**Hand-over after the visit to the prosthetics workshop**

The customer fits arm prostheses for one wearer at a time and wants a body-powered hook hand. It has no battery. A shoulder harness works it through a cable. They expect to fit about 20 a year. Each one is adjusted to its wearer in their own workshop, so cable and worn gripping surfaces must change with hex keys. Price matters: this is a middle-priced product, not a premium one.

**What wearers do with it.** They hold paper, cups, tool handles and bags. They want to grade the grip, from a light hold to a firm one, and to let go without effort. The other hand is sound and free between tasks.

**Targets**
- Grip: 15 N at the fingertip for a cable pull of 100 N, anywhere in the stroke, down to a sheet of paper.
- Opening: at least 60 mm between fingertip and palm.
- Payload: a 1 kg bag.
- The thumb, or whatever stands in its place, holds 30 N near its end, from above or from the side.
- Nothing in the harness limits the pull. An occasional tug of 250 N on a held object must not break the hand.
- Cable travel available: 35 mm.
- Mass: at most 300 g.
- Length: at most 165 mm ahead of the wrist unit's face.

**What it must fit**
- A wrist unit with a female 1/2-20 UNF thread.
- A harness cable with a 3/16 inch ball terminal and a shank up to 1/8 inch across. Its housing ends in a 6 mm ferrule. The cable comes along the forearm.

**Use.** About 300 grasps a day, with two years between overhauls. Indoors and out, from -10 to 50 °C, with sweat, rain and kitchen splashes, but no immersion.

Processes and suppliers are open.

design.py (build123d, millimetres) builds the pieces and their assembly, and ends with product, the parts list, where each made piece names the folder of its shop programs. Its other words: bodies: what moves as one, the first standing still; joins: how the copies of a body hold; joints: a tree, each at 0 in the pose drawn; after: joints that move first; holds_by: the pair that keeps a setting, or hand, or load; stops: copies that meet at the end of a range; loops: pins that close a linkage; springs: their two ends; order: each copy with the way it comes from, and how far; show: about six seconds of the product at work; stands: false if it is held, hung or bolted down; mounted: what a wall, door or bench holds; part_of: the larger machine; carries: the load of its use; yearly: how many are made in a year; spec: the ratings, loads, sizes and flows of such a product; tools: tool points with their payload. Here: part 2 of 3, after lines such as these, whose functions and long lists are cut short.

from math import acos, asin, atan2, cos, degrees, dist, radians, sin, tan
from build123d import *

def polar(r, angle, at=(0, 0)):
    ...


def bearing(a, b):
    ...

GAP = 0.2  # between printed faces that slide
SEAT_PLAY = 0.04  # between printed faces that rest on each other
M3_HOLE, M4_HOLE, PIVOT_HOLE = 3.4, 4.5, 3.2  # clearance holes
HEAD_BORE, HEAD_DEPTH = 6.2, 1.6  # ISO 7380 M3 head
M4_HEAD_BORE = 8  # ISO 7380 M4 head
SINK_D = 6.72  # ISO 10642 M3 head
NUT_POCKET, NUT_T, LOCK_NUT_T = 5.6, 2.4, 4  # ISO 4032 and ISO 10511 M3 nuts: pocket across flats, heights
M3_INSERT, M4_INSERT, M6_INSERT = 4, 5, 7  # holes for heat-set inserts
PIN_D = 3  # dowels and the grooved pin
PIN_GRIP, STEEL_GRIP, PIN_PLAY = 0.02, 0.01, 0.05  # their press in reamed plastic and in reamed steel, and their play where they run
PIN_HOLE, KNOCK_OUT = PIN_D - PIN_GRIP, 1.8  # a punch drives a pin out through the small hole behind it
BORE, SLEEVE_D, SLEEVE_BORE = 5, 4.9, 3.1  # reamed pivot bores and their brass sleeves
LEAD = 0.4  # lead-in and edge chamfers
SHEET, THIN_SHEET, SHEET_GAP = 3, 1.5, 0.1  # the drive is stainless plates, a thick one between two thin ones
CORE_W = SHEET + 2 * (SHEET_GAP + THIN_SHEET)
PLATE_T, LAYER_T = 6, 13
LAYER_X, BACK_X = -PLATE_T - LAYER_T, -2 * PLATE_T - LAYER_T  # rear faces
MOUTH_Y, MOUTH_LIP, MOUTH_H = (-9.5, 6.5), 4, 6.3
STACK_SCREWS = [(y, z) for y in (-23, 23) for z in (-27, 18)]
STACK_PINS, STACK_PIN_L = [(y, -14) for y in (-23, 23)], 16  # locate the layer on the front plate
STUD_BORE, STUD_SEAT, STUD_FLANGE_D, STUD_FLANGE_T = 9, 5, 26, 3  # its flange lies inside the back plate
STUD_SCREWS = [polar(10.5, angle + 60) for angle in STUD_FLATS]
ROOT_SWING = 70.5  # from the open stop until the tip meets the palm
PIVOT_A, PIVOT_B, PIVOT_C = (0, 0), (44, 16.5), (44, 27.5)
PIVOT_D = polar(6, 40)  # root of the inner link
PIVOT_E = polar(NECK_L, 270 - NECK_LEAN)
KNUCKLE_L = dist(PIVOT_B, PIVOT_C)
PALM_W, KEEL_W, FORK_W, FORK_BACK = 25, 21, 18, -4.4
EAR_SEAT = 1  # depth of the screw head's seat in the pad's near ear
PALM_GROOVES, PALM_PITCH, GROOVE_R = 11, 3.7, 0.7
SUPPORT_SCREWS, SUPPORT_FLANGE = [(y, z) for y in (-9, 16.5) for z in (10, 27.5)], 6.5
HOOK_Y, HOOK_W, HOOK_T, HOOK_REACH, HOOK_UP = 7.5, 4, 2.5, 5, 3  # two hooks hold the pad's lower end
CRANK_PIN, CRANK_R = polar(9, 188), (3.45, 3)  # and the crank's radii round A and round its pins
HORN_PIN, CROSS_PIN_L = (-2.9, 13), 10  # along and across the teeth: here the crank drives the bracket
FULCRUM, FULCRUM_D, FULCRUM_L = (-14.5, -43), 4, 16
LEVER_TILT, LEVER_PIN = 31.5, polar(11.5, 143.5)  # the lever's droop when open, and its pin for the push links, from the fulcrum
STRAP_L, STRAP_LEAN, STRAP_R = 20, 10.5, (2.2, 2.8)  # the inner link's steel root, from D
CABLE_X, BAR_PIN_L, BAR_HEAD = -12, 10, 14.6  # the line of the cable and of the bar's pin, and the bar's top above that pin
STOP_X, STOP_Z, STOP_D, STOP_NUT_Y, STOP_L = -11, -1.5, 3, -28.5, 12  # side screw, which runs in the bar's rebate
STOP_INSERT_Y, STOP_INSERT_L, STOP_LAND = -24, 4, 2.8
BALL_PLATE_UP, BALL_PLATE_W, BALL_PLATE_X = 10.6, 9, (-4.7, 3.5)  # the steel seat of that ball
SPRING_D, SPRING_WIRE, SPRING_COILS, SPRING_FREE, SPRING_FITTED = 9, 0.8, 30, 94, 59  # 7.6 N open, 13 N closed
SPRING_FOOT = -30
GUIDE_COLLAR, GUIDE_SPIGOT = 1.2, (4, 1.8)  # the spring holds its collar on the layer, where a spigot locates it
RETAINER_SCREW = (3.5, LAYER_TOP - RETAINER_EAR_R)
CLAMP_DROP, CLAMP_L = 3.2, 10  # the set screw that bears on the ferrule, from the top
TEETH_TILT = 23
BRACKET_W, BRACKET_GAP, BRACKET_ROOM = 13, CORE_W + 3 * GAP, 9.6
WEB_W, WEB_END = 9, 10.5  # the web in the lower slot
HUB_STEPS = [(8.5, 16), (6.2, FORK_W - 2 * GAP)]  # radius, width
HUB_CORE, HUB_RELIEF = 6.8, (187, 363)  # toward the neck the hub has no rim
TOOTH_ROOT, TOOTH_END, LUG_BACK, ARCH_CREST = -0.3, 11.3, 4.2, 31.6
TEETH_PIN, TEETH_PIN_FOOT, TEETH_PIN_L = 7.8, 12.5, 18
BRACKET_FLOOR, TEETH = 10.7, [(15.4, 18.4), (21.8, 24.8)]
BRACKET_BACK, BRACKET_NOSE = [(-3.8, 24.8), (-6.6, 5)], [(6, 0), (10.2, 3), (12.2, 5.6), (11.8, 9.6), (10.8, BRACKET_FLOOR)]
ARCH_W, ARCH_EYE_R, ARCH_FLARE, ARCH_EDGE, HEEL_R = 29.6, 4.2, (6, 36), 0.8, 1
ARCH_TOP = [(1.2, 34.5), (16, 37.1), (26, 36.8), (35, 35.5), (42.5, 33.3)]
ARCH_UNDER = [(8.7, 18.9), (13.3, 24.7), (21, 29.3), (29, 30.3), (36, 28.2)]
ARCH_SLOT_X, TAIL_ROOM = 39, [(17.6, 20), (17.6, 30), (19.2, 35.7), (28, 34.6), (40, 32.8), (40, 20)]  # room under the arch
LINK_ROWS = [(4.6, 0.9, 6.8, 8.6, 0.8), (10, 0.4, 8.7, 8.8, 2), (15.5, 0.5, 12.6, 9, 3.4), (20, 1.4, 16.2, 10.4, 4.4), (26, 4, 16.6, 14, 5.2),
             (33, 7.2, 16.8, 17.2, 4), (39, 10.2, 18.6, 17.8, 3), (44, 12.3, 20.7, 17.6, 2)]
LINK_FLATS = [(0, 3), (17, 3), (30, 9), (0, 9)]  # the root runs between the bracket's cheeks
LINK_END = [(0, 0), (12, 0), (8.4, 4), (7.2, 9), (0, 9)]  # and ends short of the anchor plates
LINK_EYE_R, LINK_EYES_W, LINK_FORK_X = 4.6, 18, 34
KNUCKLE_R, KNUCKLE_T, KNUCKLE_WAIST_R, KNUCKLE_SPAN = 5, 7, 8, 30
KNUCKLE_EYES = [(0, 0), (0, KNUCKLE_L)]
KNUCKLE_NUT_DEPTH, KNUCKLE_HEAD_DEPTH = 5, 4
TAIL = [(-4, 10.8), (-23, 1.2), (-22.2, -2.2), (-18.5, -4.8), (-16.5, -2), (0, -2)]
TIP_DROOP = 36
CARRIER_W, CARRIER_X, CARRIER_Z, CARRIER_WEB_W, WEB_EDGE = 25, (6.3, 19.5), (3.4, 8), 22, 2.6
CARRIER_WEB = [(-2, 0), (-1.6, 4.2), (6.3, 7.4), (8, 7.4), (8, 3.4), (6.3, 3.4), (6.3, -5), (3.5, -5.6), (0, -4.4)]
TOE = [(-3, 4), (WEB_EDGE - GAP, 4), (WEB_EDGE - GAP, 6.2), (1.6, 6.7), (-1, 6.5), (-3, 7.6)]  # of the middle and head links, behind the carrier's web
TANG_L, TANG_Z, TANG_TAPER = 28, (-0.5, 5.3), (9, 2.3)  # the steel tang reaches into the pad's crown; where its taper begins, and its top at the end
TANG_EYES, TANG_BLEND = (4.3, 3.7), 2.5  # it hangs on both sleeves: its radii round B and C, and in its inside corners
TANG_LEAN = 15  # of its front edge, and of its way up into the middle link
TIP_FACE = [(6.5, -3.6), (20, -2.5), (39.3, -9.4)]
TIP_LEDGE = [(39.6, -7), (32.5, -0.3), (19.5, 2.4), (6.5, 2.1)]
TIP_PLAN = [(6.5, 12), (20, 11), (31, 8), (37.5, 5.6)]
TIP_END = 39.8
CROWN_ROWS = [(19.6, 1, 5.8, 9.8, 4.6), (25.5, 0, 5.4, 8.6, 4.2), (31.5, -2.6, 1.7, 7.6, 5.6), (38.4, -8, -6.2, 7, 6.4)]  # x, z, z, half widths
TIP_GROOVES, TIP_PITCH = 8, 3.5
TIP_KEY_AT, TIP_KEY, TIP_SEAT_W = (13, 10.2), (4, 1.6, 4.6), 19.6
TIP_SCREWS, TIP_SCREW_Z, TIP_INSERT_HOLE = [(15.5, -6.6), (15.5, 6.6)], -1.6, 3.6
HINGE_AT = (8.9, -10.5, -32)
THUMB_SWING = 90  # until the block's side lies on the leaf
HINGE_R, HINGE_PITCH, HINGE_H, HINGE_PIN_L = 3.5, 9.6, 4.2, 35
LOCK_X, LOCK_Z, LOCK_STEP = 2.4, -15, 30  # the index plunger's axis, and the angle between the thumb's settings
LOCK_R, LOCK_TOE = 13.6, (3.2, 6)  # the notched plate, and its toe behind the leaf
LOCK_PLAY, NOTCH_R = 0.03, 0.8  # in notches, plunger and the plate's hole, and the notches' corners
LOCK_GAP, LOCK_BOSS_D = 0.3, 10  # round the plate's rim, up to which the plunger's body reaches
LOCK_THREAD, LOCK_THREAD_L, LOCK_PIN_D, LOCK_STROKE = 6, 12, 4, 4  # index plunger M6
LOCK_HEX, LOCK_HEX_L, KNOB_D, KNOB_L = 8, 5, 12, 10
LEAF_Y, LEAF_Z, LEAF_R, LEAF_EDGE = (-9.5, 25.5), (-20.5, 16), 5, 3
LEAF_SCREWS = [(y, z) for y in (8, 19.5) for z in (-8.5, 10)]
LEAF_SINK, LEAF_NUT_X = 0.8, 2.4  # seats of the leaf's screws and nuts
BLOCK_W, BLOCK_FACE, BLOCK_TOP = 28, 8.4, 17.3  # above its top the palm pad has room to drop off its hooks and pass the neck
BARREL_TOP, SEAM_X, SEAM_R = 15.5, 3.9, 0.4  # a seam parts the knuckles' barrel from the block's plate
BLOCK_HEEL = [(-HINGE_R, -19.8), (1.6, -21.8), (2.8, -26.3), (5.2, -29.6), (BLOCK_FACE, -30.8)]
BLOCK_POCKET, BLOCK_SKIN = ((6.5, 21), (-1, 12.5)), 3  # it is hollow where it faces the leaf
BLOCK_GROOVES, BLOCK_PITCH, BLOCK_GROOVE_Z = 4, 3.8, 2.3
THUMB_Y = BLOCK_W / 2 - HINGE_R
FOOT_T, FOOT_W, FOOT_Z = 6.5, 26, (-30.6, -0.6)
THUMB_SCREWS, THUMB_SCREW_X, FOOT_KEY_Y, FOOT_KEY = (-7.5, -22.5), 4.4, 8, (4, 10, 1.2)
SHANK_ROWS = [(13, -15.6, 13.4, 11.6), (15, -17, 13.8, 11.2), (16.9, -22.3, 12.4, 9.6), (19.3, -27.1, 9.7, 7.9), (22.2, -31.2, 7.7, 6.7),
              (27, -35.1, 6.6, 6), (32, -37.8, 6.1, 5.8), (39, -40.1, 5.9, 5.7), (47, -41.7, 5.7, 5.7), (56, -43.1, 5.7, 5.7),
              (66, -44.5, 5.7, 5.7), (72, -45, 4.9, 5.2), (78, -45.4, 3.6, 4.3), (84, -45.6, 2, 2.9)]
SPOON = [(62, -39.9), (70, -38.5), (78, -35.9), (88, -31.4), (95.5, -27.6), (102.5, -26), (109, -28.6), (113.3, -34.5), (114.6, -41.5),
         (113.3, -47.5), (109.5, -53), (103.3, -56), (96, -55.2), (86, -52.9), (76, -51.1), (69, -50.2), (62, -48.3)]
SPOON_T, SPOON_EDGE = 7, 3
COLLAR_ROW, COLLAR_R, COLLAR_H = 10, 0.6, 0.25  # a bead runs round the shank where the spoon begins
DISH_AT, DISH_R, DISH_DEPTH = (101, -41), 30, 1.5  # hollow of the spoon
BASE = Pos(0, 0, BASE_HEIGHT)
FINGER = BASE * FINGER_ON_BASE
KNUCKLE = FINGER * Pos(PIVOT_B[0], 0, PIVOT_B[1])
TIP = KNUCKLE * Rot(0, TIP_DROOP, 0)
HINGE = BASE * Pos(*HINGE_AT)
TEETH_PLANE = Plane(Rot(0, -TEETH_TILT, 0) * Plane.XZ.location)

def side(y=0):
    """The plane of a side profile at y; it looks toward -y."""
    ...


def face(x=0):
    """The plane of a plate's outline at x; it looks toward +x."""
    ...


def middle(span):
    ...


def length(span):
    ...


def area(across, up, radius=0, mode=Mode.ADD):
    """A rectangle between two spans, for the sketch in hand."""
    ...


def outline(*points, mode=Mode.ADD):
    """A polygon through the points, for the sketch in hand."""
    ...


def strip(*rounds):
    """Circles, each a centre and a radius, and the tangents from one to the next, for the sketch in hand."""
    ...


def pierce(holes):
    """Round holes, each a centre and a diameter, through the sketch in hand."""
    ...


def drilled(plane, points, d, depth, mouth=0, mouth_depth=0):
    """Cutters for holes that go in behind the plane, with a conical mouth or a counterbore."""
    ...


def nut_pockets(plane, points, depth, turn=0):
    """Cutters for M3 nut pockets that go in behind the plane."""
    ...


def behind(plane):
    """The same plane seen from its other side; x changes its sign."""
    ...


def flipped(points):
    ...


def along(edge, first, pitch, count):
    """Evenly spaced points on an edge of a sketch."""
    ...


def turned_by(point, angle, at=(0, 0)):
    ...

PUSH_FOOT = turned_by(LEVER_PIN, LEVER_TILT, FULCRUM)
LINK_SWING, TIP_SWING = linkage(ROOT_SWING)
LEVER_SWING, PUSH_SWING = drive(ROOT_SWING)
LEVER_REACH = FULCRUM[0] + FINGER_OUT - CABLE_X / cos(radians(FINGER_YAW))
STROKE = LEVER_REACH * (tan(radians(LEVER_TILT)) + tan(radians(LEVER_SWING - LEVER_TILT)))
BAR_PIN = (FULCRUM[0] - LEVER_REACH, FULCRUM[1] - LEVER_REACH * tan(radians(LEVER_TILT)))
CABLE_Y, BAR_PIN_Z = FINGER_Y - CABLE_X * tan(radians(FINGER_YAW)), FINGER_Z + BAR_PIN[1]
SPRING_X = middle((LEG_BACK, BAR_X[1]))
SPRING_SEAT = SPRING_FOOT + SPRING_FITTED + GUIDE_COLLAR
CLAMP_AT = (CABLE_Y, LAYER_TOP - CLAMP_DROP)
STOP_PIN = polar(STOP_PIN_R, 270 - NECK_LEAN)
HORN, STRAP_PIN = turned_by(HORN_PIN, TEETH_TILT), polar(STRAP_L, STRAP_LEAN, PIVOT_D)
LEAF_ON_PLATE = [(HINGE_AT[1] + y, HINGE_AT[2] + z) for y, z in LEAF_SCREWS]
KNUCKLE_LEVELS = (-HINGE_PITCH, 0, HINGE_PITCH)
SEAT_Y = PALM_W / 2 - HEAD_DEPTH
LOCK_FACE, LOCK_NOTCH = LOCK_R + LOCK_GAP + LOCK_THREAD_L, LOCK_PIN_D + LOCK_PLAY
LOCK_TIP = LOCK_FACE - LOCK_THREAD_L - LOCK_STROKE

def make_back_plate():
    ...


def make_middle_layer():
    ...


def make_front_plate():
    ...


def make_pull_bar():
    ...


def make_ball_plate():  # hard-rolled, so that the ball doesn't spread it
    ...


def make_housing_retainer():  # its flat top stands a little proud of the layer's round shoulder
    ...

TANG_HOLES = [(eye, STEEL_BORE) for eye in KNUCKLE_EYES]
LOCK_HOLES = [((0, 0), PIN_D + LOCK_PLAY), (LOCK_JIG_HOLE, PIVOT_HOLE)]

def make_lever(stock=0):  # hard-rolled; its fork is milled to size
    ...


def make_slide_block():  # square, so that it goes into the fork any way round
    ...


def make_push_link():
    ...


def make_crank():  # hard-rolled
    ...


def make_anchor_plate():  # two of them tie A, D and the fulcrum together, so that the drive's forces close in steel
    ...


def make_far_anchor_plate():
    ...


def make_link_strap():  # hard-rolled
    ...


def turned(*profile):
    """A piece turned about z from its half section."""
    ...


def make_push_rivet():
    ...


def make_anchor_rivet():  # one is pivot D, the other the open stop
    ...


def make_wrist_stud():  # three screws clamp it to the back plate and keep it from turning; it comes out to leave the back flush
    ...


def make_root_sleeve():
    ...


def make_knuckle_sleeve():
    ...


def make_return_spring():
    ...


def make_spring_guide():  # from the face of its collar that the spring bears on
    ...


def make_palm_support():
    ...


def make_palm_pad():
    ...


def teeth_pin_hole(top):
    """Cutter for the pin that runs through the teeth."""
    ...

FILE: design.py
def make_root_bracket():
    with BuildPart() as bracket:
        with BuildSketch(TEETH_PLANE) as profile:
            comb = [p for low, high in TEETH for p in ((TOOTH_ROOT, low), (TOOTH_END, low), (TOOTH_END, high), (TOOTH_ROOT, high))]
            outline((0, 0), *BRACKET_NOSE, (TOOTH_ROOT, BRACKET_FLOOR), *comb[:-1], *BRACKET_BACK)
            fillet(profile.vertices().filter_by(lambda v: v.X > TOOTH_END - 1 or v.Y > TEETH[1][1] - 1), 0.6)
        extrude(amount=BRACKET_W / 2, both=True)
        with BuildSketch(TEETH_PLANE):  # web deep in the lower slot, which ties the teeth to both cheeks
            area((TOOTH_ROOT, WEB_END), (BRACKET_FLOOR, TEETH[0][0]))
        extrude(amount=WEB_W / 2, both=True)
        for r, wide in HUB_STEPS:
            Cylinder(r, wide, rotation=(90, 0, 0))
        with BuildSketch(side()):  # relief for the neck
            outline((0, 0), *[polar(2 * BRACKET_ROOM, a) for a in (HUB_RELIEF[0], middle(HUB_RELIEF) - 40, middle(HUB_RELIEF) + 40, HUB_RELIEF[1])])
            Circle(HUB_CORE, mode=Mode.SUBTRACT)
        extrude(amount=FORK_W, both=True, mode=Mode.SUBTRACT)
        with BuildSketch(TEETH_PLANE):  # fork for the drive and the inner link
            area((-2 * TOOTH_END, 2 * TOOTH_END), (-BRACKET_ROOM, BRACKET_ROOM))
        extrude(amount=BRACKET_GAP / 2, both=True, mode=Mode.SUBTRACT)
        with BuildSketch(TEETH_PLANE):  # slot for the crank's horn
            area((-2 * TOOTH_END, HORN_PIN[0] + CRANK_R[1] + GAP), (0, HORN_PIN[1] + CRANK_R[1] + GAP), CRANK_R[1])
        extrude(amount=SHEET / 2 + GAP, both=True, mode=Mode.SUBTRACT)
        add(drilled(behind(side(BRACKET_W / 2)), flipped([HORN]), PIN_HOLE, (BRACKET_W + CROSS_PIN_L) / 2), mode=Mode.SUBTRACT)
        add(drilled(side(-HUB_STEPS[1][1] / 2), [PIVOT_A], BORE, FORK_W), mode=Mode.SUBTRACT)
        add(teeth_pin_hole(TEETH[1][1]), mode=Mode.SUBTRACT)
    return bracket.part


def make_arch():
    def on_teeth(a, b):
        return turned_by((a, b), TEETH_TILT)

    sole = BRACKET_FLOOR + GAP / 2
    heel, toe, crest = on_teeth(LUG_BACK, sole), on_teeth(TOOTH_END + 0.9, sole), on_teeth(LUG_BACK, ARCH_CREST)
    eye_top, eye_low = polar(ARCH_EYE_R, 35, PIVOT_C), polar(ARCH_EYE_R, 235, PIVOT_C)
    with BuildPart() as arch:
        with BuildSketch(side(ARCH_W)):
            with BuildLine():
                Spline(crest, *ARCH_TOP, eye_top)
                CenterArc(PIVOT_C, ARCH_EYE_R, 35, -160)
                Spline(toe, *ARCH_UNDER, eye_low)
                Polyline(toe, heel, crest)
            make_face()
        extrude(amount=2 * ARCH_W, dir=(0, -1, 0))
        with BuildSketch():  # it flares from the bracket's width to the fork
            with BuildLine():
                narrow, wide = (ARCH_FLARE[0], BRACKET_W / 2), (ARCH_FLARE[1], ARCH_W / 2)
                Spline(narrow, wide, tangents=((1, 0), (1, 0)))
                Polyline(wide, (2 * wide[0], wide[1]), (2 * wide[0], 0))
                Polyline(narrow, (-wide[0], narrow[1]), (-wide[0], 0))
                mirror(about=Plane.XZ)
            make_face()
        extrude(amount=2 * ARCH_CREST, both=True, mode=Mode.INTERSECT)
        back = arch.faces().sort_by(Axis((0, 0, 0), TEETH_PLANE.x_dir))[0]
        fillet(back.edges().sort_by(SortBy.LENGTH)[-2:], 2.5)
        rim = arch.faces().filter_by(lambda f: abs(f.center().Y) < 1 and f.center().X > ARCH_FLARE[0])
        fillet(rim.edges().filter_by(lambda e: abs(e.center().Y) > 1), ARCH_EDGE)
        with BuildSketch(TEETH_PLANE):  # lead-in at the heel, and slots for the bracket's teeth
            area((0, LUG_BACK + HEEL_R), (0, sole + HEEL_R))
            with Locations((LUG_BACK + HEEL_R, sole + HEEL_R)):
                Circle(HEEL_R, mode=Mode.SUBTRACT)
            for low, high in TEETH:
                area((0, TOOTH_END + GAP / 2), (low - GAP / 2, high + GAP / 2))
        extrude(amount=ARCH_W, both=True, mode=Mode.SUBTRACT)
        with BuildSketch(TEETH_PLANE):  # the lowest lug is a hood over the bracket's web
            area((0, WEB_END + GAP), (0, TEETH[0][0]))
        extrude(amount=WEB_W / 2 + GAP, both=True, mode=Mode.SUBTRACT)
        with BuildSketch(side()):  # fork for the middle link, and room for its tail
            area((ARCH_SLOT_X, 2 * ARCH_SLOT_X), (0, 2 * ARCH_CREST))
            outline(*TAIL_ROOM)
        extrude(amount=KNUCKLE_T / 2 + GAP, both=True, mode=Mode.SUBTRACT)
        add(drilled(side(-ARCH_W / 2), [PIVOT_C], BORE, ARCH_W), mode=Mode.SUBTRACT)
        add(teeth_pin_hole(ARCH_CREST + 0.5), mode=Mode.SUBTRACT)
    return arch.part


def make_inner_link():
    tail = [(x + PIVOT_B[0], z + PIVOT_B[1]) for x, z in TAIL]
    with BuildPart() as link:
        for x, low, high, wide, corner in LINK_ROWS:
            with BuildSketch(face(x)):
                area((-wide / 2, wide / 2), (low, high), corner)
        loft()
        with BuildSketch():
            for s in (-1, 1):
                outline(*[(x, s * y) for x, y in LINK_FLATS])
        extrude(amount=PIVOT_C[1], both=True, mode=Mode.SUBTRACT)
        with Locations((PIVOT_B[0], 0, PIVOT_B[1])):
            Cylinder(LINK_EYE_R, LINK_EYES_W + GAP, rotation=(90, 0, 0))
        with BuildSketch(side().shift_origin((0, 0, -GAP))):  # bed of the knuckle's tail, which stays clear of it
            outline((tail[1][0] - 0.8, PIVOT_C[1]), (tail[1][0] - 0.4, tail[1][1] - 1), tail[2], tail[3], (tail[3][0] + 0.6, tail[3][1]),
                    (tail[4][0] + 3, tail[4][1] + 3), (tail[4][0] + 6, PIVOT_C[1]))
        extrude(amount=LINK_EYES_W, both=True, mode=Mode.SUBTRACT)
        with BuildSketch(side()):  # fork for the middle link
            area((tail[4][0] - 1, PIVOT_B[0]), (tail[4][1] - 0.4, PIVOT_C[1]))
            area((LINK_FORK_X, 2 * PIVOT_B[0]), (0, PIVOT_C[1]))
        extrude(amount=KNUCKLE_T / 2 + GAP, both=True, mode=Mode.SUBTRACT)
        with BuildSketch(side()):
            outline(*LINK_END)
        extrude(amount=LINK_EYES_W, both=True, mode=Mode.SUBTRACT)
        with BuildSketch(side()):  # mortise for the steel strap
            strip((PIVOT_D, STRAP_R[1] + GAP / 2), (STRAP_PIN, STRAP_R[1] + GAP / 2))
        extrude(amount=SHEET / 2 + GAP / 2, both=True, mode=Mode.SUBTRACT)
        add(drilled(side(-LINK_EYES_W / 2 - GAP / 2), [PIVOT_B], BORE, LINK_EYES_W + GAP), mode=Mode.SUBTRACT)
        add(drilled(behind(side(LINK_EYES_W / 2)), flipped([STRAP_PIN]), PIN_HOLE, (LINK_EYES_W + CROSS_PIN_L) / 2), mode=Mode.SUBTRACT)
    return link.part


def figure_of_eight():
    """The knuckle links' outline, for the sketch in hand."""
    lean = degrees(acos(KNUCKLE_L / 2 / (KNUCKLE_R + KNUCKLE_WAIST_R)))
    with BuildSketch() as eight:
        outline(*[polar(KNUCKLE_R, way + s * lean, eye) for eye, way in zip(KNUCKLE_EYES, (90, 270)) for s in (1, -1)])
        with Locations(*[polar(KNUCKLE_R + KNUCKLE_WAIST_R, 90 + s * lean) for s in (1, -1)]):
            Circle(KNUCKLE_WAIST_R, mode=Mode.SUBTRACT)
        with Locations(*KNUCKLE_EYES):
            Circle(KNUCKLE_R)
    add(eight.sketch)


def make_nut_link():
    with BuildPart() as link:
        with BuildSketch(side()):
            figure_of_eight()
        extrude(amount=KNUCKLE_T, dir=(0, -1, 0))
        chamfer(link.faces().sort_by(Axis.Y)[0].edges(), LEAD)
        add(nut_pockets(side(-KNUCKLE_T), KNUCKLE_EYES, KNUCKLE_NUT_DEPTH, 15), mode=Mode.SUBTRACT)
        add(drilled(side(KNUCKLE_NUT_DEPTH - KNUCKLE_T), KNUCKLE_EYES, PIVOT_HOLE, KNUCKLE_T), mode=Mode.SUBTRACT)
    return link.part


def make_head_link():
    with BuildPart() as link:
        with BuildSketch(side()):
            figure_of_eight()
            outline(*[turned_by(p, -TIP_DROOP) for p in TOE])
        extrude(amount=KNUCKLE_T, dir=(0, 1, 0))
        chamfer(link.faces().sort_by(Axis.Y)[-1].edges(), LEAD)
        add(drilled(behind(side(KNUCKLE_T)), KNUCKLE_EYES, PIVOT_HOLE, KNUCKLE_T, HEAD_BORE, KNUCKLE_HEAD_DEPTH), mode=Mode.SUBTRACT)
    return link.part


def on_tip(x, z):
    """A point of the tip, seen from the knuckle."""
    return turned_by((x, z), -TIP_DROOP)


def tang_blade(grow=0):
    """The part of the tang that lies in carrier and pad, in the tip's frame."""
    low, top, end = TANG_Z[0] - grow, TANG_Z[1] + grow, TANG_L + 4 * grow
    return [(0, low), (end - LEAD, low), (end, low + LEAD), (end, TANG_TAPER[1] + grow), (TANG_TAPER[0], top), (0, top)]


def tang_front(grow=0):
    """The tang's front edge: from its eye at C to the corner where it meets the blade's top."""
    start = polar(TANG_EYES[1] + grow, -TANG_LEAN, KNUCKLE_EYES[1])
    height = turned_by(start, TIP_DROOP)[1] - TANG_Z[1] - grow
    return start, polar(height / cos(radians(TIP_DROOP - TANG_LEAN)), 270 - TANG_LEAN, start)


def make_tang():  # hard-rolled; it takes the grip from the pad straight into the sleeves at B and C
    start, corner = tang_front()
    back = polar(TANG_EYES[1], 180, KNUCKLE_EYES[1])
    with BuildPart() as tang:
        with BuildSketch() as plan:
            outline((-TANG_EYES[0], 0), *[on_tip(*p) for p in tang_blade()[:-1]], corner, start, back)
            for eye, r in zip(KNUCKLE_EYES, TANG_EYES):
                with Locations(eye):
                    Circle(r)
            fillet([plan.vertices().sort_by_distance(p)[0] for p in (corner, on_tip(TANG_EYES[0], TANG_Z[0]))], TANG_BLEND)
            pierce(TANG_HOLES)
        extrude(amount=SHEET)
    return tang.part


def make_middle_link():
    start, corner = tang_front(GAP / 2)
    back = polar(TANG_EYES[1] + GAP / 2, 180 - TANG_LEAN, KNUCKLE_EYES[1])
    with BuildPart() as link:
        with BuildSketch(side()) as profile:
            outline(*TAIL)
            fillet(profile.vertices().sort_by(Axis.X)[0], 1)
            figure_of_eight()
            outline(*[on_tip(*p) for p in TOE])
        extrude(amount=KNUCKLE_T / 2, both=True)
        with BuildSketch(side()) as mortise:  # the tang goes in from below
            outline(back, polar(2 * KNUCKLE_L, 270 - TANG_LEAN, back), on_tip(KNUCKLE_L, TANG_Z[1] + GAP / 2), corner, start)
            fillet(mortise.vertices().sort_by_distance(corner)[0], TANG_BLEND - GAP / 2)
            with Locations(KNUCKLE_EYES[1]):
                Circle(TANG_EYES[1] + GAP / 2)
        extrude(amount=SHEET / 2 + GAP / 2, both=True, mode=Mode.SUBTRACT)
        add(drilled(side(-KNUCKLE_T / 2), KNUCKLE_EYES, BORE, KNUCKLE_T), mode=Mode.SUBTRACT)
    return link.part


def tang_room():
    with BuildPart() as room:
        with BuildSketch(side()):
            outline(*tang_blade(GAP / 2))
        extrude(amount=SHEET / 2 + GAP / 2, both=True)
    return room.part


def make_tip_carrier():
    with BuildPart() as carrier:
        with BuildSketch(side()):
            area(CARRIER_X, CARRIER_Z)
        extrude(amount=CARRIER_W / 2, both=True)
        fillet(carrier.faces().sort_by(Axis.Z)[-1].edges() + carrier.edges().filter_by(Axis.Z), 1.5)
        with BuildSketch(side()):
            outline(*CARRIER_WEB)
        extrude(amount=CARRIER_WEB_W / 2, both=True)
        Cylinder(LINK_EYE_R, ARCH_W, rotation=(90, 0, 0))
        with BuildSketch(side()):  # fork for the inner link's eyes
            Circle(KNUCKLE_R + GAP)
            area((-CARRIER_X[1], CARRIER_X[1]), (-CARRIER_X[1], CARRIER_Z[0]))
            area((-CARRIER_X[1], WEB_EDGE), CARRIER_Z)
        extrude(amount=LINK_EYES_W / 2 + 1.5 * GAP, both=True, mode=Mode.SUBTRACT)
        add(tang_room(), mode=Mode.SUBTRACT)
        with BuildSketch():  # notches for the pad's keys
            with Locations(TIP_KEY_AT, (TIP_KEY_AT[0], -TIP_KEY_AT[1])):
                Rectangle(TIP_KEY[0] + GAP, TIP_KEY[1] + GAP)
        extrude(amount=TIP_KEY[2] + GAP, mode=Mode.SUBTRACT)
        add(drilled(side(-ARCH_W / 2), [(0, 0)], BORE, ARCH_W), mode=Mode.SUBTRACT)
        add(drilled(behind(Plane.XY.offset(CARRIER_Z[0])), flipped(TIP_SCREWS), M3_INSERT, TIP_INSERT_HOLE), mode=Mode.SUBTRACT)
    return carrier.part


def make_tip_pad():
    with BuildPart() as pad:
        with BuildSketch(side()) as profile:
            with BuildLine():
                grip = ThreePointArc(*TIP_FACE)
                Polyline(TIP_FACE[-1], *TIP_LEDGE, TIP_FACE[0])
            make_face()
            fillet(profile.vertices().group_by(Axis.X)[0] + profile.vertices().group_by(Axis.Y)[0], 1.4)
            with Locations(*along(grip, TIP_PITCH, TIP_PITCH, TIP_GROOVES)):
                Circle(GROOVE_R, mode=Mode.SUBTRACT)
        extrude(amount=CARRIER_W, both=True)
        for x, low, high, base, top in CROWN_ROWS:  # crown
            with BuildSketch(face(x)) as row:
                outline((-base, low), (base, low), (top, high), (-top, high))
                fillet(row.vertices().group_by(Axis.Y)[-1], 1.5)
        loft()
        with BuildSketch(Plane.XY.offset(-CARRIER_W)):  # it tapers to a round end
            with BuildLine():
                Spline(*TIP_PLAN, (TIP_END, 0), *[(x, -y) for x, y in TIP_PLAN[::-1]])
                Polyline(TIP_PLAN[0], (0, TIP_PLAN[0][1]), (0, -TIP_PLAN[0][1]), (TIP_PLAN[0][0], -TIP_PLAN[0][1]))
            make_face()
        extrude(amount=2 * CARRIER_W, dir=(0, 0, 1), mode=Mode.INTERSECT)
        with BuildSketch():  # seat and keys for the carrier
            area((CARRIER_X[0] + 2, CROWN_ROWS[0][0]), (-TIP_SEAT_W / 2, TIP_SEAT_W / 2))
        extrude(amount=CARRIER_Z[0])
        with BuildSketch():
            with Locations(TIP_KEY_AT, (TIP_KEY_AT[0], -TIP_KEY_AT[1])):
                Rectangle(*TIP_KEY[:2])
        extrude(amount=TIP_KEY[2])
        add(tang_room(), mode=Mode.SUBTRACT)
        heads = behind(Plane.XY.offset(TIP_SCREW_Z))
        add(drilled(heads, flipped(TIP_SCREWS), M3_HOLE, 6, SINK_D), mode=Mode.SUBTRACT)
        with BuildSketch(heads):
            with Locations(*flipped(TIP_SCREWS)):
                Circle(SINK_D / 2)
        extrude(amount=PLATE_T / 2, mode=Mode.SUBTRACT)
    return pad.part


# Thumb
def make_hinge_leaf():
    with BuildPart() as leaf:
        with BuildSketch(face(-HINGE_AT[0])):
            area(LEAF_Y, LEAF_Z, LEAF_R)
        extrude(amount=HINGE_AT[0] - HINGE_R)
        fillet(leaf.faces().sort_by(Axis.X)[-1].edges(), LEAF_EDGE)
        Cylinder(HINGE_R + GAP, 2 * length(LEAF_Z), mode=Mode.SUBTRACT)  # the block's knuckles turn here
        with BuildSketch(*[Plane.XY.offset(z) for z in KNUCKLE_LEVELS]):
            Circle(HINGE_R)
            area((1 - HINGE_AT[0], 0), (-HINGE_R, HINGE_R))
        extrude(amount=HINGE_H / 2, both=True)
        with BuildSketch(Plane.XY.offset(LOCK_Z)):  # the lock plate goes through from behind, and its toe is clamped here
            area((-HINGE_AT[0], 0), (-HINGE_R, LOCK_R + GAP / 2))
            area((-HINGE_AT[0], LOCK_TOE[0] - HINGE_AT[0]), (0, LOCK_R + LOCK_TOE[1] + GAP))
        extrude(amount=SHEET / 2 + GAP / 2, both=True, mode=Mode.SUBTRACT)
        add(drilled(Plane.XY.offset(HINGE_PITCH + HINGE_H / 2), [(0, 0)], PIN_D + PIN_PLAY, 2 * HINGE_PITCH + HINGE_H), mode=Mode.SUBTRACT)
        add(nut_pockets(face(-HINGE_R), LEAF_SCREWS, HINGE_AT[0] - HINGE_R - LEAF_NUT_X), mode=Mode.SUBTRACT)
        add(drilled(behind(face(-HINGE_AT[0])), flipped(LEAF_SCREWS), M3_HOLE, LEAF_NUT_X), mode=Mode.SUBTRACT)
    return leaf.part


def make_lock_plate(stock=0):  # hard-rolled; its notches are milled to size
    near, back, end = SHEET_GAP - HINGE_R, -HINGE_AT[0], LOCK_NOTCH / 2 - LOCK_X
    with BuildPart() as plate:
        with BuildSketch():
            Circle(LOCK_R)
            area((0, LOCK_R), (end - stock, LOCK_R), mode=Mode.INTERSECT)
            area((0, LOCK_TIP - 2), (-LOCK_R, end), mode=Mode.SUBTRACT)
            Circle(-near)
            area((back, 0), (near, LOCK_R))
            area((back, back + LOCK_TOE[0]), (0, LOCK_R + LOCK_TOE[1]))
            area((2 * back, near), (0, LOCK_R / 2), SHEET / 2, mode=Mode.SUBTRACT)  # it stands on two feet
            for angle in range(0, THUMB_SWING, LOCK_STEP):  # at full swing the pin drops behind the plate's end
                with Locations(turned_by((LOCK_X, LOCK_TIP - LOCK_GAP + LOCK_R / 2), -angle)):
                    RectangleRounded(LOCK_NOTCH - 2 * stock, LOCK_R - 2 * stock, NOTCH_R - stock, rotation=-angle, mode=Mode.SUBTRACT)
            pierce(LOCK_HOLES)
        extrude(amount=SHEET)
    return plate.part


def lock_room():
    """Room for the lock plate in block and thumb, about the hinge axis."""
    with BuildPart() as room:
        with BuildSketch(Plane.XY.offset(LOCK_Z)):
            Circle(LOCK_R + LOCK_GAP)
            area((0, 2 * LOCK_R), (LOCK_NOTCH / 2 - LOCK_X - GAP, 2 * LOCK_R), mode=Mode.INTERSECT)
            area((-2 * HINGE_R, LOCK_X + M6_INSERT / 2), (0, LOCK_R + LOCK_GAP))
            area((-2 * HINGE_R, HINGE_R + 0.3), (-2 * HINGE_R, HINGE_R))
        extrude(amount=SHEET / 2 + 1.5 * GAP, both=True)
    return room.part


def make_thumb_block():
    with BuildPart() as block:
        with BuildSketch(side(-HINGE_R)):
            with BuildLine():
                Spline(*BLOCK_HEEL[1:])
                Polyline(BLOCK_HEEL[1], BLOCK_HEEL[0], (-HINGE_R, BLOCK_TOP), (BLOCK_FACE, BLOCK_TOP), BLOCK_HEEL[-1])
            make_face()
        extrude(amount=BLOCK_W, dir=(0, 1, 0))
        fillet(block.edges().filter_by(Axis.X).group_by(Axis.Z)[-1].sort_by(Axis.Y)[-1], 10)
        fillet(block.faces().sort_by(Axis.X)[-1].edges().group_by(Axis.Z)[-1], 2)
        with BuildSketch(side(-HINGE_R)):  # the barrel ends below the plate's top
            area((-HINGE_R, SEAM_X), (BARREL_TOP, BLOCK_TOP))
        extrude(amount=BLOCK_W, dir=(0, 1, 0), mode=Mode.SUBTRACT)
        with BuildSketch():  # round back of the knuckles, and the seam beside them
            area((-HINGE_R, 0), (-HINGE_R, 0))
            Circle(HINGE_R, mode=Mode.SUBTRACT)
            with Locations((SEAM_X, -HINGE_R)):
                Circle(SEAM_R)
        extrude(amount=2 * BLOCK_TOP, both=True, mode=Mode.SUBTRACT)
        with BuildSketch(side(-HINGE_R)):  # grip grooves
            with Locations(*[(BLOCK_FACE, BLOCK_GROOVE_Z + k * BLOCK_PITCH) for k in range(BLOCK_GROOVES)]):
                Circle(GROOVE_R)
        extrude(amount=BLOCK_W, dir=(0, 1, 0), mode=Mode.SUBTRACT)
        with BuildSketch(*[Plane.XY.offset(z + HINGE_H / 2 + SEAT_PLAY) for z in KNUCKLE_LEVELS]):  # slots; the block hangs on the leaf's knuckles
            area((-2 * HINGE_R, HINGE_R + 0.3), (-2 * HINGE_R, HINGE_R + 0.3), HINGE_R / 2)
        extrude(amount=-HINGE_H - 1.5 * GAP - SEAT_PLAY, mode=Mode.SUBTRACT)
        with BuildSketch(face(BLOCK_FACE - BLOCK_SKIN)):
            area(*BLOCK_POCKET, 4)
        extrude(amount=-BLOCK_W, mode=Mode.SUBTRACT)
        add(lock_room(), mode=Mode.SUBTRACT)
        with BuildSketch(side(LOCK_FACE)):  # boss for the index plunger
            with Locations((LOCK_X, LOCK_Z)):
                Circle(LOCK_BOSS_D / 2)
        extrude(amount=LOCK_BOSS_D / 2)
        add(drilled(behind(side(LOCK_FACE)), flipped([(LOCK_X, LOCK_Z)]), M6_INSERT, LOCK_THREAD_L + 0.7), mode=Mode.SUBTRACT)
        add(drilled(behind(side(LOCK_FACE)), flipped([(LOCK_X, LOCK_Z)]), LOCK_PIN_D + 2 * GAP, LOCK_FACE - LOCK_TIP + 2 * GAP), mode=Mode.SUBTRACT)
        add(drilled(Plane.XY.offset(BARREL_TOP), [(0, 0)], PIN_HOLE, HINGE_PIN_L), mode=Mode.SUBTRACT)
        add(drilled(Plane.XY, [(0, 0)], KNOCK_OUT, HINGE_PIN_L), mode=Mode.SUBTRACT)
        screws = [(-THUMB_Y, z) for z in THUMB_SCREWS]
        add(drilled(behind(face(-HINGE_R)), screws, M4_HOLE, BLOCK_FACE + HINGE_R, M4_HEAD_BORE, THUMB_SCREW_X + HINGE_R), mode=Mode.SUBTRACT)
        with BuildSketch(face(BLOCK_FACE)):  # recess for the thumb's key
            with Locations((THUMB_Y + FOOT_KEY_Y, middle(THUMB_SCREWS))):
                Rectangle(FOOT_KEY[0] + GAP, FOOT_KEY[1] + GAP)
        extrude(amount=-FOOT_KEY[2] - GAP, mode=Mode.SUBTRACT)
    return block.part

def make_thumb():
    with BuildPart() as spoon:
        with BuildSketch(side(SPOON_T / 2)):
            with BuildLine():
                Spline(*SPOON)
                Line(SPOON[-1], SPOON[0])
            make_face()
        extrude(amount=SPOON_T, dir=(0, -1, 0))
        fillet(spoon.edges().sort_by(SortBy.LENGTH)[-2:], SPOON_EDGE)
        with Locations((DISH_AT[0], SPOON_T / 2 - DISH_DEPTH + DISH_R, DISH_AT[1])):
            Sphere(DISH_R, mode=Mode.SUBTRACT)
    with BuildPart() as thumb:
        with BuildSketch(face(BLOCK_FACE)):
            area((-FOOT_W / 2, FOOT_W / 2), FOOT_Z, 3)
        extrude(amount=FOOT_T)
        fillet(thumb.faces().sort_by(Axis.X)[-1].edges(), 2.5)
        for x, z, high, wide in SHANK_ROWS:  # oval sections of the shank
            with BuildSketch(face(x)):
                with Locations((0, z)):
                    add(Face(Wire(Edge.make_circle(1))).transform_geometry(Matrix([[wide, 0, 0, 0], [0, high, 0, 0], [0, 0, 1, 0], [0, 0, 0, 1]])))
        loft()
        add(spoon.part)
        x, z, r, _ = SHANK_ROWS[COLLAR_ROW]
        with Locations((x, 0, z)):
            Torus(r + COLLAR_H - COLLAR_R, COLLAR_R, rotation=(0, 90, 0))
        with BuildSketch(face(BLOCK_FACE)):  # key
            with Locations((FOOT_KEY_Y, middle(THUMB_SCREWS))):
                Rectangle(*FOOT_KEY[:2])
        extrude(amount=-FOOT_KEY[2])
        add(Pos(0, -THUMB_Y, 0) * lock_room(), mode=Mode.SUBTRACT)
        add(drilled(behind(face(BLOCK_FACE)), [(0, z) for z in THUMB_SCREWS], M4_INSERT, FOOT_T), mode=Mode.SUBTRACT)
    return thumb.part


# Standard parts
def socketed(blank, top, key, depth):
    with BuildPart() as screw:
        add(blank)
        with BuildSketch(Plane.XY.offset(top)):
            RegularPolygon(key / 2, 6, major_radius=False)
        extrude(amount=-depth, mode=Mode.SUBTRACT)
    return screw.part


def make_button_screw(d, long):
    head, high = 1.9 * d, 0.55 * d
    with BuildPart() as blank:
        with BuildSketch(Plane.XZ):
            with BuildLine():
                Polyline((0.45 * d, high), (0, high), (0, -long), (d / 2 - 0.3, -long), (d / 2, 0.3 - long), (d / 2, 0), (head / 2, 0), (head / 2, 0.25))
                RadiusArc((0.45 * d, high), (head / 2, 0.25), d)
            make_face()
        revolve(axis=Axis.Z)
    return socketed(blank.part, high, d / 2 + 0.5, 0.35 * d)


def make_cap_screw(long):
    return socketed(turned((0, -long), (1.2, -long), (1.5, 0.3 - long), (1.5, 0), (2.75, 0), (2.75, 2.7), (2.5, 3), (0, 3)), 3, 2.5, 1.6)


def make_sunk_screw(long):
    return socketed(turned((0, -long), (1.2, -long), (1.5, 0.3 - long), (1.5, -1.86), (SINK_D / 2, 0), (0, 0)), 0, 2, 1.3)


def make_set_screw(long):
    return socketed(turned((0, -long), (1.2, -long), (1.5, 0.3 - long), (1.5, 0), (0, 0)), 0, 1.5, 2)


def make_nut(locking=False):
    with BuildPart() as nut:
        with BuildSketch():
            RegularPolygon(2.75, 6, major_radius=False)
        extrude(amount=NUT_T)
        if locking:
            add(turned((0, NUT_T), (2.6, NUT_T), (2.6, LOCK_NUT_T - 0.4), (2.2, LOCK_NUT_T), (0, LOCK_NUT_T)))
        Hole(1.5)
    return nut.part


def make_insert(d, long):
    return turned((d / 2, -long), (d / 2 + 0.5, -long), (d / 2 + 0.5, 0), (d / 2, 0))


def make_dowel(d, long):
    return turned((0, 0), (d / 2 - 0.3, 0), (d / 2, 0.3), (d / 2, long - 0.3), (d / 2 - 0.3, long), (0, long))


def make_lock_body():
    with BuildPart() as body:
        with BuildSketch():
            RegularPolygon(LOCK_HEX / 2, 6, major_radius=False)
        extrude(amount=LOCK_HEX_L)
        Cylinder(LOCK_THREAD / 2, LOCK_THREAD_L, align=(Align.CENTER, Align.CENTER, Align.MAX))
        Hole((LOCK_PIN_D + LOCK_PLAY) / 2)
    return body.part


def make_lock_pin():
    r, tip, top = LOCK_PIN_D / 2, -LOCK_THREAD_L - LOCK_STROKE, LOCK_HEX_L + KNOB_L
    return turned((0, tip), (r - LEAD, tip), (r, tip + LEAD), (r, LOCK_HEX_L), (LOCK_HEX / 2, LOCK_HEX_L), (LOCK_HEX / 2, top - KNOB_L / 2),
                  (KNOB_D / 2, top - 3), (KNOB_D / 2, top - 1), (KNOB_D / 2 - 1, top), (0, top))


def on(frame, plane, point=(0, 0), turn=0):
    """A place on a plane of that frame, with z along the plane's normal."""
    return frame * plane.location * Pos(*point) * Rot(0, 0, turn)


def back_on(frame, plane, point=(0, 0), turn=0):
    """The same place, with z against the plane's normal."""
    return on(frame, plane, point, turn) * Rot(180, 0, 0)


LEVER = on(FINGER, side(SHEET / 2), FULCRUM, LEVER_TILT)
LOCK = back_on(HINGE, side(LOCK_FACE), (LOCK_X, LOCK_Z))
INNER_Y = CORE_W / 2 - THIN_SHEET
PUSH_LEAN = bearing(PUSH_FOOT, CRANK_PIN)
KNUCKLE_Y = KNUCKLE_SPAN / 2 + KNUCKLE_T

if __name__ == "__main__":
    nut, lock_nut, knuckle_sleeve = make_nut(), make_nut(True), make_knuckle_sleeve()
    push_link, push_rivet, anchor_rivet = make_push_link(), make_push_rivet(), make_anchor_rivet()
    stack_pin, cross_pin = (make_dowel(PIN_D, n) for n in (STACK_PIN_L, CROSS_PIN_L))
    stack_screw, plate_screw, short_screw = (make_sunk_screw(n) for n in (25, 10, 8))
    palm_screw, knuckle_screw, thumb_screw = make_button_screw(3, 25), make_cap_screw(40), make_button_screw(4, 10)
    support_insert, tip_insert, thumb_insert = make_insert(3, 4), make_insert(3, 3), make_insert(4, 6)
    assembly = Compound(children=[
        BASE * make_front_plate(),  # Front plate-1
        BASE * Pos(LAYER_X, 0, 0) * make_middle_layer(),  # Middle layer-1
        BASE * Pos(BACK_X, 0, 0) * make_back_plate(),  # Back plate-1
        back_on(BASE, face(BACK_X + STUD_SEAT + STUD_FLANGE_T)) * make_wrist_stud(),  # Wrist stud-1
        *[back_on(BASE, face(BACK_X), p) * short_screw for p in STUD_SCREWS],  # Stud screw
        *[back_on(BASE, face(BACK_X), p) * stack_screw for p in STACK_SCREWS],  # Stack screw
        *[on(BASE, face(-NUT_T - GAP), p, 30) * nut for p in STACK_SCREWS],  # Stack nut
        *[on(BASE, face(LAYER_X + GAP), p) * stack_pin for p in STACK_PINS],  # Stack pin
        BASE * make_pull_bar(),  # Pull bar-1
        on(FINGER, side(BAR_PIN_L / 2), BAR_PIN) * make_dowel(PIN_D, BAR_PIN_L),  # Bar pin-1
        BASE * Pos(CABLE_X, CABLE_Y, BAR_PIN_Z + BALL_PLATE_UP) * make_ball_plate(),  # Ball plate-1
        BASE * Pos(SPRING_X, 0, SPRING_FOOT) * make_return_spring(),  # Return spring-1
        back_on(BASE, Plane.XY.offset(SPRING_SEAT - GUIDE_COLLAR), (SPRING_X, 0)) * make_spring_guide(),  # Spring guide-1
        BASE * make_housing_retainer(),  # Housing retainer-1
        back_on(BASE, face(BACK_X), CLAMP_AT) * make_set_screw(CLAMP_L),  # Ferrule screw-1
        back_on(BASE, face(LAYER_X), RETAINER_SCREW) * make_insert(3, MOUTH_LIP),  # Retainer insert-1
        back_on(BASE, face(BACK_X), RETAINER_SCREW) * plate_screw,  # Retainer screw-1
        on(BASE, side(STOP_INSERT_Y), (STOP_X, STOP_Z)) * make_insert(STOP_D, STOP_INSERT_L),  # Stop insert-1
        back_on(BASE, side(STOP_NUT_Y), (STOP_X, STOP_Z), 30) * lock_nut,  # Stop nut-1
        on(BASE, side(STOP_NUT_Y), (STOP_X, STOP_Z)) * make_set_screw(STOP_L),  # Stop screw-1
        LEVER * make_lever(),  # Lever-1
        on(FINGER, side(SHEET / 2), BAR_PIN, LEVER_TILT) * make_slide_block(),  # Slide block-1
        on(FINGER, side(FULCRUM_L / 2), FULCRUM) * make_dowel(FULCRUM_D, FULCRUM_L),  # Fulcrum pin-1
        on(FINGER, side(-INNER_Y), PUSH_FOOT, PUSH_LEAN) * push_link,  # Push link-1
        back_on(FINGER, side(INNER_Y), PUSH_FOOT, PUSH_LEAN) * push_link,  # Push link-2
        *[on(FINGER, side(), p) * push_rivet for p in (PUSH_FOOT, CRANK_PIN)],  # Push rivet
        on(FINGER, side(SHEET / 2)) * make_crank(),  # Crank-1
        FINGER * make_palm_support(),  # Palm support-1
        *[back_on(BASE, face(), p) * support_insert for p in SUPPORT_SCREWS],  # Support insert
        *[back_on(BASE, face(-PLATE_T), p) * plate_screw for p in SUPPORT_SCREWS],  # Support screw
        FINGER * make_palm_pad(),  # Palm pad-1
        on(FINGER, side(-INNER_Y)) * make_anchor_plate(),  # Anchor plate-1
        back_on(FINGER, side(INNER_Y)) * make_far_anchor_plate(),  # Far anchor plate-1
        *[on(FINGER, side(), p) * anchor_rivet for p in (PIVOT_D, STOP_PIN)],  # Anchor rivet
        back_on(FINGER, side(-SEAT_Y)) * make_root_sleeve(),  # Root sleeve-1
        *[on(FINGER, side(-y), p) * palm_screw for p, y in ((PIVOT_A, SEAT_Y), (PIVOT_E, PALM_W / 2 - EAR_SEAT))],  # Palm screw
        *[back_on(FINGER, side(y), p) * nut for p, y in ((PIVOT_A, SEAT_Y), (PIVOT_E, KEEL_W / 2))],  # Palm nut
        FINGER * make_root_bracket(),  # Root bracket-1
        FINGER * make_arch(),  # Arch-1
        on(FINGER, TEETH_PLANE, (TEETH_PIN, TEETH_PIN_FOOT)) * Rot(-90, 0, 0) * make_dowel(PIN_D, TEETH_PIN_L),  # Arch pin-1
        FINGER * make_inner_link(),  # Inner link-1
        on(FINGER, side(SHEET / 2), PIVOT_D, STRAP_LEAN) * make_link_strap(),  # Link strap-1
        *[on(FINGER, side(CROSS_PIN_L / 2), p) * cross_pin for p in (STRAP_PIN, HORN)],  # Cross pin
        KNUCKLE * make_middle_link(),  # Middle link-1
        on(KNUCKLE, side(SHEET / 2)) * make_tang(),  # Tang-1
        KNUCKLE * Pos(0, -KNUCKLE_SPAN / 2, 0) * make_nut_link(),  # Nut link-1
        KNUCKLE * Pos(0, KNUCKLE_SPAN / 2, 0) * make_head_link(),  # Head link-1
        *[back_on(KNUCKLE, side(-KNUCKLE_SPAN / 2), p) * knuckle_sleeve for p in KNUCKLE_EYES],  # Knuckle sleeve
        *[back_on(KNUCKLE, side(KNUCKLE_Y - KNUCKLE_HEAD_DEPTH), p) * knuckle_screw for p in KNUCKLE_EYES],  # Knuckle screw
        *[on(KNUCKLE, side(KNUCKLE_NUT_DEPTH - KNUCKLE_Y), p, 15) * lock_nut for p in KNUCKLE_EYES],  # Knuckle nut
        TIP * make_tip_carrier(),  # Tip carrier-1
        TIP * make_tip_pad(),  # Tip pad-1
        *[back_on(TIP, Plane.XY.offset(CARRIER_Z[0]), p) * tip_insert for p in TIP_SCREWS],  # Tip insert
        *[back_on(TIP, Plane.XY.offset(TIP_SCREW_Z), p) * short_screw for p in TIP_SCREWS],  # Tip screw
        HINGE * make_hinge_leaf(),  # Hinge leaf-1
        *[back_on(BASE, face(LEAF_SINK - PLATE_T), p) * plate_screw for p in LEAF_ON_PLATE],  # Leaf screw
        *[on(BASE, face(LEAF_NUT_X), p) * nut for p in LEAF_ON_PLATE],  # Leaf nut
        HINGE * make_thumb_block(),  # Thumb block-1
        HINGE * Pos(0, 0, BARREL_TOP - HINGE_PIN_L) * make_dowel(PIN_D, HINGE_PIN_L),  # Hinge pin-1
        HINGE * Pos(0, 0, LOCK_Z - SHEET / 2) * make_lock_plate(),  # Lock plate-1
        LOCK * make_insert(LOCK_THREAD, LOCK_THREAD_L),  # Lock insert-1
        LOCK * make_lock_body(),  # Lock body-1
        LOCK * make_lock_pin(),  # Lock pin-1
        HINGE * Pos(0, THUMB_Y, 0) * make_thumb(),  # Thumb-1
        *[back_on(HINGE, face(BLOCK_FACE), (THUMB_Y, z)) * thumb_insert for z in THUMB_SCREWS],  # Thumb insert
        *[back_on(HINGE, face(THUMB_SCREW_X), (THUMB_Y, z)) * thumb_screw for z in THUMB_SCREWS],  # Thumb screw
    ])


YELLOW, BLACK = "#f7e250 plastic", "#2f3131 plastic"


def made(name, material, finish):
    return {name: {"folder": name.lower().replace(" ", "_"), "material": material, "finish": finish}}


PIECES = {}
for name in ("Back plate", "Front plate", "Pull bar", "Palm support", "Arch", "Inner link", "Tip carrier", "Thumb block"):
    PIECES |= made(name, "PETG", BLACK)
for name in ("Middle layer", "Palm pad", "Root bracket", "Middle link", "Nut link", "Head link", "Tip pad", "Hinge leaf", "Thumb"):
    PIECES |= made(name, "PETG", YELLOW)
for name in ("Root sleeve", "Knuckle sleeve"):
    PIECES |= made(name, "brass C360", "brass")
for name in ("Push link", "Anchor plate", "Far anchor plate"):
    PIECES |= made(name, "stainless steel 304", "blackened steel")
for name in ("Lever", "Crank", "Link strap", "Ball plate", "Tang", "Lock plate"):
    PIECES |= made(name, "stainless spring steel 301", "blackened steel")
for name in ("Slide block", "Push rivet", "Anchor rivet"):
    PIECES |= made(name, "phosphor bronze", "bronze")
for name in ("Push rivet", "Anchor rivet"):
    PIECES[name]["set"] = True
PIECES |= made("Spring guide", "acetal (POM)", "white plastic")
PIECES |= made("Housing retainer", "aluminium 6061-T6", "#f7e250 anodised")
PIECES |= made("Wrist stud", "stainless steel 303", "stainless steel")
PIECES |= made("Return spring", "stainless spring steel 302", "stainless steel")
# Screws without a lock nut are bought with a nylon locking patch (DIN 267-28), which their names leave out
BOUGHT = {
    "Stack screw": "ISO10642 M3x25", "Support screw": "ISO10642 M3x10", "Leaf screw": "ISO10642 M3x10", "Tip screw": "ISO10642 M3x8", "Stud screw": "ISO10642 M3x8",
    "Palm screw": "ISO7380 M3x25", "Knuckle screw": "ISO4762 M3x40", "Thumb screw": "ISO7380 M4x10", "Stop screw": "ISO4026 M3x12",
    "Retainer screw": "ISO10642 M3x10", "Ferrule screw": "ISO4026 M3x10", "Retainer insert": "INSERT M3x4",
    "Stack nut": "ISO4032 M3", "Leaf nut": "ISO4032 M3", "Stop nut": "ISO10511 M3", "Palm nut": "ISO4032 M3", "Knuckle nut": "ISO10511 M3",
    "Support insert": "INSERT M3x4", "Stop insert": "INSERT M3x4", "Tip insert": "INSERT M3x3", "Thumb insert": "INSERT M4x6", "Lock insert": "INSERT M6x12",
    "Bar pin": "ISO2338 3x10", "Fulcrum pin": "ISO2338 4x16", "Cross pin": "ISO2338 3x10", "Stack pin": "ISO2338 3x16", "Hinge pin": "ISO2338 3x35",
}
PIECES |= {name: {"bought": size} for name, size in BOUGHT.items()}
PIECES["Arch pin"] = {"bought": f"grooved pin ISO 8741 {PIN_D} x {TEETH_PIN_L}", "material": "stainless steel 303", "finish": "steel", "grams": 1}
PLUNGER = {"bought": f"spring index plunger M{LOCK_THREAD}, hardened pin {LOCK_PIN_D}, stroke {LOCK_STROKE}, with knob"}
PIECES["Lock body"] = PLUNGER | {"material": "stainless steel 303", "finish": "stainless steel", "grams": 3,
                                 "threads": [{"male": True, "d": LOCK_THREAD, "pitch": 1, "from": [0, 0, 0], "to": [0, 0, -LOCK_THREAD_L]}]}
PIECES["Lock pin"] = PLUNGER | {"material": "stainless steel 420", "finish": BLACK, "grams": 3}
for name in ("Stop nut", "Stop screw", "Knuckle nut"):
    PIECES[name]["finish"] = "blackened steel"
for name in ("Palm screw", "Knuckle screw"):
    PIECES[name]["finish"] = "steel"


def at(frame, x=0, y=0, z=0):
    return list((frame * Pos(x, y, z)).position)


def way(frame, x=0, y=0, z=0):
    return list(Vector(at(frame, x, y, z)) - frame.position)


def in_finger(point, y=0):
    return at(FINGER, point[0], y, point[1])


def heading(angle):
    x, z = polar(1, angle)
    return way(FINGER, x, 0, z)


def copies(name, count):
    return [f"{name}-{k + 1}" for k in range(count)]


def put(names, come, travel):
    return {"put": names if isinstance(names, list) else [names], "from": come, "travel": travel}


ACROSS, NEAR = way(FINGER, y=1), way(FINGER, y=-1)
AHEAD, REAR, UP, DOWN, FAR = [1, 0, 0], [-1, 0, 0], [0, 0, 1], [0, 0, -1], [0, 1, 0]
TIP_POINT = at(TIP, TIP_FACE[-1][0] - 3, 0, TIP_FACE[-1][1] + 1.5)
GRIP, PULL, PAYLOAD_KG = 15, 100, 1  # newtons at the fingertip and in the harness cable
PUSH, FULL_GRIP = 290, 30  # the most that the full pull gives without friction, in the push links and at the fingertip
DISH = at(HINGE, DISH_AT[0], THUMB_Y, DISH_AT[1])
GRIP_ARM = 78  # the fingertip's travel for a radian of the root, in mid-stroke

product = {
    "name": "Body-powered prosthetic hook hand",
    "yearly": 20,
    "pieces": PIECES,
    "bodies": {
        "base": ["Front plate-1"],
        "bar": ["Pull bar-1", "Bar pin-1", "Ball plate-1"],
        "lever": ["Lever-1"],
        "block": ["Slide block-1"],
        "push links": [*copies("Push link", 2), *copies("Push rivet", 2)],
        "arch": ["Root bracket-1", "Arch-1", "Arch pin-1", "Crank-1", "Cross pin-2"],
        "inner link": ["Inner link-1", "Link strap-1", "Cross pin-1"],
        "tip": ["Middle link-1", "Tang-1", "Nut link-1", "Head link-1", "Tip carrier-1", "Tip pad-1", *copies("Knuckle sleeve", 2), *copies("Knuckle screw", 2),
                *copies("Knuckle nut", 2), *copies("Tip insert", 2), *copies("Tip screw", 2)],
        "thumb": ["Thumb block-1", "Thumb-1", "Hinge pin-1", "Lock insert-1", "Lock body-1", *copies("Thumb insert", 2), *copies("Thumb screw", 2)],
        "lock": ["Lock pin-1"],
    },
    "joins": [
        ["Bar pin-1", "Pull bar-1", "press"], ["Fulcrum pin-1", "Palm support-1", "press"], ["Hinge pin-1", "Thumb block-1", "press"],
        ["Arch pin-1", "Arch-1", "press"], ["Arch pin-1", "Root bracket-1", "press"],
        ["Cross pin-1", "Inner link-1", "press"], ["Cross pin-1", "Link strap-1", "press"],
        ["Cross pin-2", "Root bracket-1", "press"], ["Cross pin-2", "Crank-1", "press"],
        *[[pin, link, "stake"] for pin in copies("Push rivet", 2) for link in copies("Push link", 2)],
        *[[pin, plate, "stake"] for pin in copies("Anchor rivet", 2) for plate in ("Anchor plate-1", "Far anchor plate-1")],
        ["Lock insert-1", "Thumb block-1", "press"], ["Stop insert-1", "Middle layer-1", "press"], ["Retainer insert-1", "Middle layer-1", "press"],
        *[[insert, "Palm support-1", "press"] for insert in copies("Support insert", 4)],
        *[[insert, "Tip carrier-1", "press"] for insert in copies("Tip insert", 2)],
        *[[insert, "Thumb-1", "press"] for insert in copies("Thumb insert", 2)],
    ],
    "joints": [
        {"name": "pull", "type": "slide", "on": "base", "moves": "bar", "at": in_finger(BAR_PIN), "axis": UP, "range": [0, STROKE],
         "holds_by": "hand"},  # the wearer holds the grip through the harness; let go, the spring opens it
        {"name": "lever", "type": "hinge", "on": "base", "moves": "lever", "at": in_finger(FULCRUM), "axis": ACROSS, "range": [0, LEVER_SWING]},
        {"name": "block", "type": "slide", "on": "lever", "moves": "block", "at": in_finger(BAR_PIN), "axis": heading(LEVER_TILT),
         "range": [0, dist(FULCRUM, BAR_PIN) - LEVER_REACH]},
        {"name": "push", "type": "hinge", "on": "lever", "moves": "push links", "at": in_finger(PUSH_FOOT), "axis": NEAR, "range": [0, PUSH_SWING]},
        {"name": "root A", "type": "hinge", "on": "base", "moves": "arch", "at": in_finger(PIVOT_A), "axis": ACROSS, "range": [0, ROOT_SWING]},
        {"name": "knuckle C", "type": "hinge", "on": "arch", "moves": "tip", "at": in_finger(PIVOT_C), "axis": ACROSS, "range": [0, TIP_SWING - ROOT_SWING]},
        {"name": "link D", "type": "hinge", "on": "base", "moves": "inner link", "at": in_finger(PIVOT_D), "axis": ACROSS, "range": [0, LINK_SWING]},
        {"name": "thumb T", "type": "hinge", "on": "base", "moves": "thumb", "at": at(HINGE), "axis": DOWN, "range": [0, THUMB_SWING],
         "after": {"lock": LOCK_STROKE}, "holds_by": ["Lock pin-1", "Lock plate-1"]},  # one hand draws the knob and swings the thumb by it
        {"name": "lock", "type": "slide", "on": "thumb", "moves": "lock", "at": at(LOCK), "axis": FAR, "range": [0, LOCK_STROKE],
         "holds_by": ["Lock body-1", "Lock pin-1"]},  # the plunger's own spring keeps it in the notch
    ],
    "loops": [
        {"between": ["inner link", "tip"], "at": in_finger(PIVOT_B), "axis": ACROSS},
        {"between": ["push links", "arch"], "at": in_finger(CRANK_PIN), "axis": ACROSS},
        {"between": ["block", "bar"], "at": in_finger(BAR_PIN), "axis": ACROSS},
    ],
    "stops": [
        {"joint": "pull", "at": 0, "between": ["Crank-1", "Anchor rivet-2"]},
        # The fingertip ends the stroke on the palm; pulled harder, the finger gives by RESERVE and the stop screw takes the rest
        {"joint": "pull", "at": STROKE, "between": ["Tip pad-1", "Palm pad-1"]},
        {"joint": "root A", "at": 0, "between": ["Crank-1", "Anchor rivet-2"]},
        {"joint": "thumb T", "at": 0, "between": ["Thumb block-1", "Hinge leaf-1"]},
        {"joint": "thumb T", "at": THUMB_SWING, "between": ["Thumb block-1", "Hinge leaf-1"]},
    ],
    "springs": [{"copy": "Return spring-1", "from": ["bar", at(BASE, SPRING_X, 0, SPRING_FOOT)],
                 "to": ["base", at(BASE, SPRING_X, 0, SPRING_FOOT + SPRING_FITTED)]}],
    # No electrics and no cords. The wearer's Bowden cable comes along the forearm and bends over the back plate; its housing is clamped
    # in the retainer at the top of the stack, in line with the bar's pin, so that the pull and its reaction both stay in the base
    "order": [
        {"group": "knuckle", "steps": [
            {"put": ["Middle link-1"]},
            put("Tang-1", heading(270 - TANG_LEAN), 25)]},
        {"group": "fingertip", "steps": [
            {"put": ["Tip carrier-1"]},
            put(copies("Tip insert", 2), way(TIP, z=-1), 10),
            put("Tip pad-1", way(TIP, z=-1), 20),
            put(copies("Tip screw", 2), way(TIP, z=-1), 15),
            put("@knuckle", way(TIP, x=-1), 35)]},
        {"group": "rocker", "steps": [
            {"put": ["Push link-1"]},
            put(copies("Push rivet", 2), ACROSS, 10),
            put(["Crank-1", "Lever-1"], ACROSS, 10),
            put("Push link-2", ACROSS, 10)]},  # then the four ends are peened
        {"group": "inner link", "steps": [
            {"put": ["Inner link-1"]},
            put("Link strap-1", heading(180 + STRAP_LEAN), 25),
            put("Cross pin-1", ACROSS, 15)]},
        {"group": "linkage", "steps": [
            {"put": ["Anchor plate-1"]},
            put(copies("Anchor rivet", 2), ACROSS, 10),
            put("@inner link", ACROSS, 15),
            put("@rocker", ACROSS, 10),
            put("Far anchor plate-1", ACROSS, 15),  # then the four ends are peened
            put("@fingertip", heading(50), 40),
            put("Knuckle sleeve-1", NEAR, 35)]},
        {"group": "finger", "steps": [
            {"put": ["Root bracket-1"]},
            put("@linkage", heading(TEETH_TILT - 90), 30),
            put("Cross pin-2", ACROSS, 15),
            {"put": ["Arch-1"], "path": [[8 * c for c in heading(TEETH_TILT)], [30 * c for c in heading(TEETH_TILT + 70)]]},
            put("Arch pin-1", heading(TEETH_TILT + 90), 25),
            put("Knuckle sleeve-2", NEAR, 35),
            put("Head link-1", ACROSS, 10),
            put(copies("Knuckle screw", 2), ACROSS, 45),
            put("Nut link-1", NEAR, 12),
            put(copies("Knuckle nut", 2), NEAR, 10)]},
        {"group": "palm", "steps": [
            {"put": ["Palm support-1"]},
            put(copies("Support insert", 4), REAR, 20),
            put("@finger", UP, 70),
            put("Root sleeve-1", NEAR, 30),
            put("Palm screw-1", NEAR, 30),
            put("Palm nut-1", ACROSS, 10),
            put("Fulcrum pin-1", ACROSS, 25),
            {"put": ["Palm pad-1"], "path": [[0, 0, -HOOK_UP - GAP], [20 * c for c in heading(-40)]]},
            put("Palm screw-2", NEAR, 30),
            put("Palm nut-2", ACROSS, 10)]},
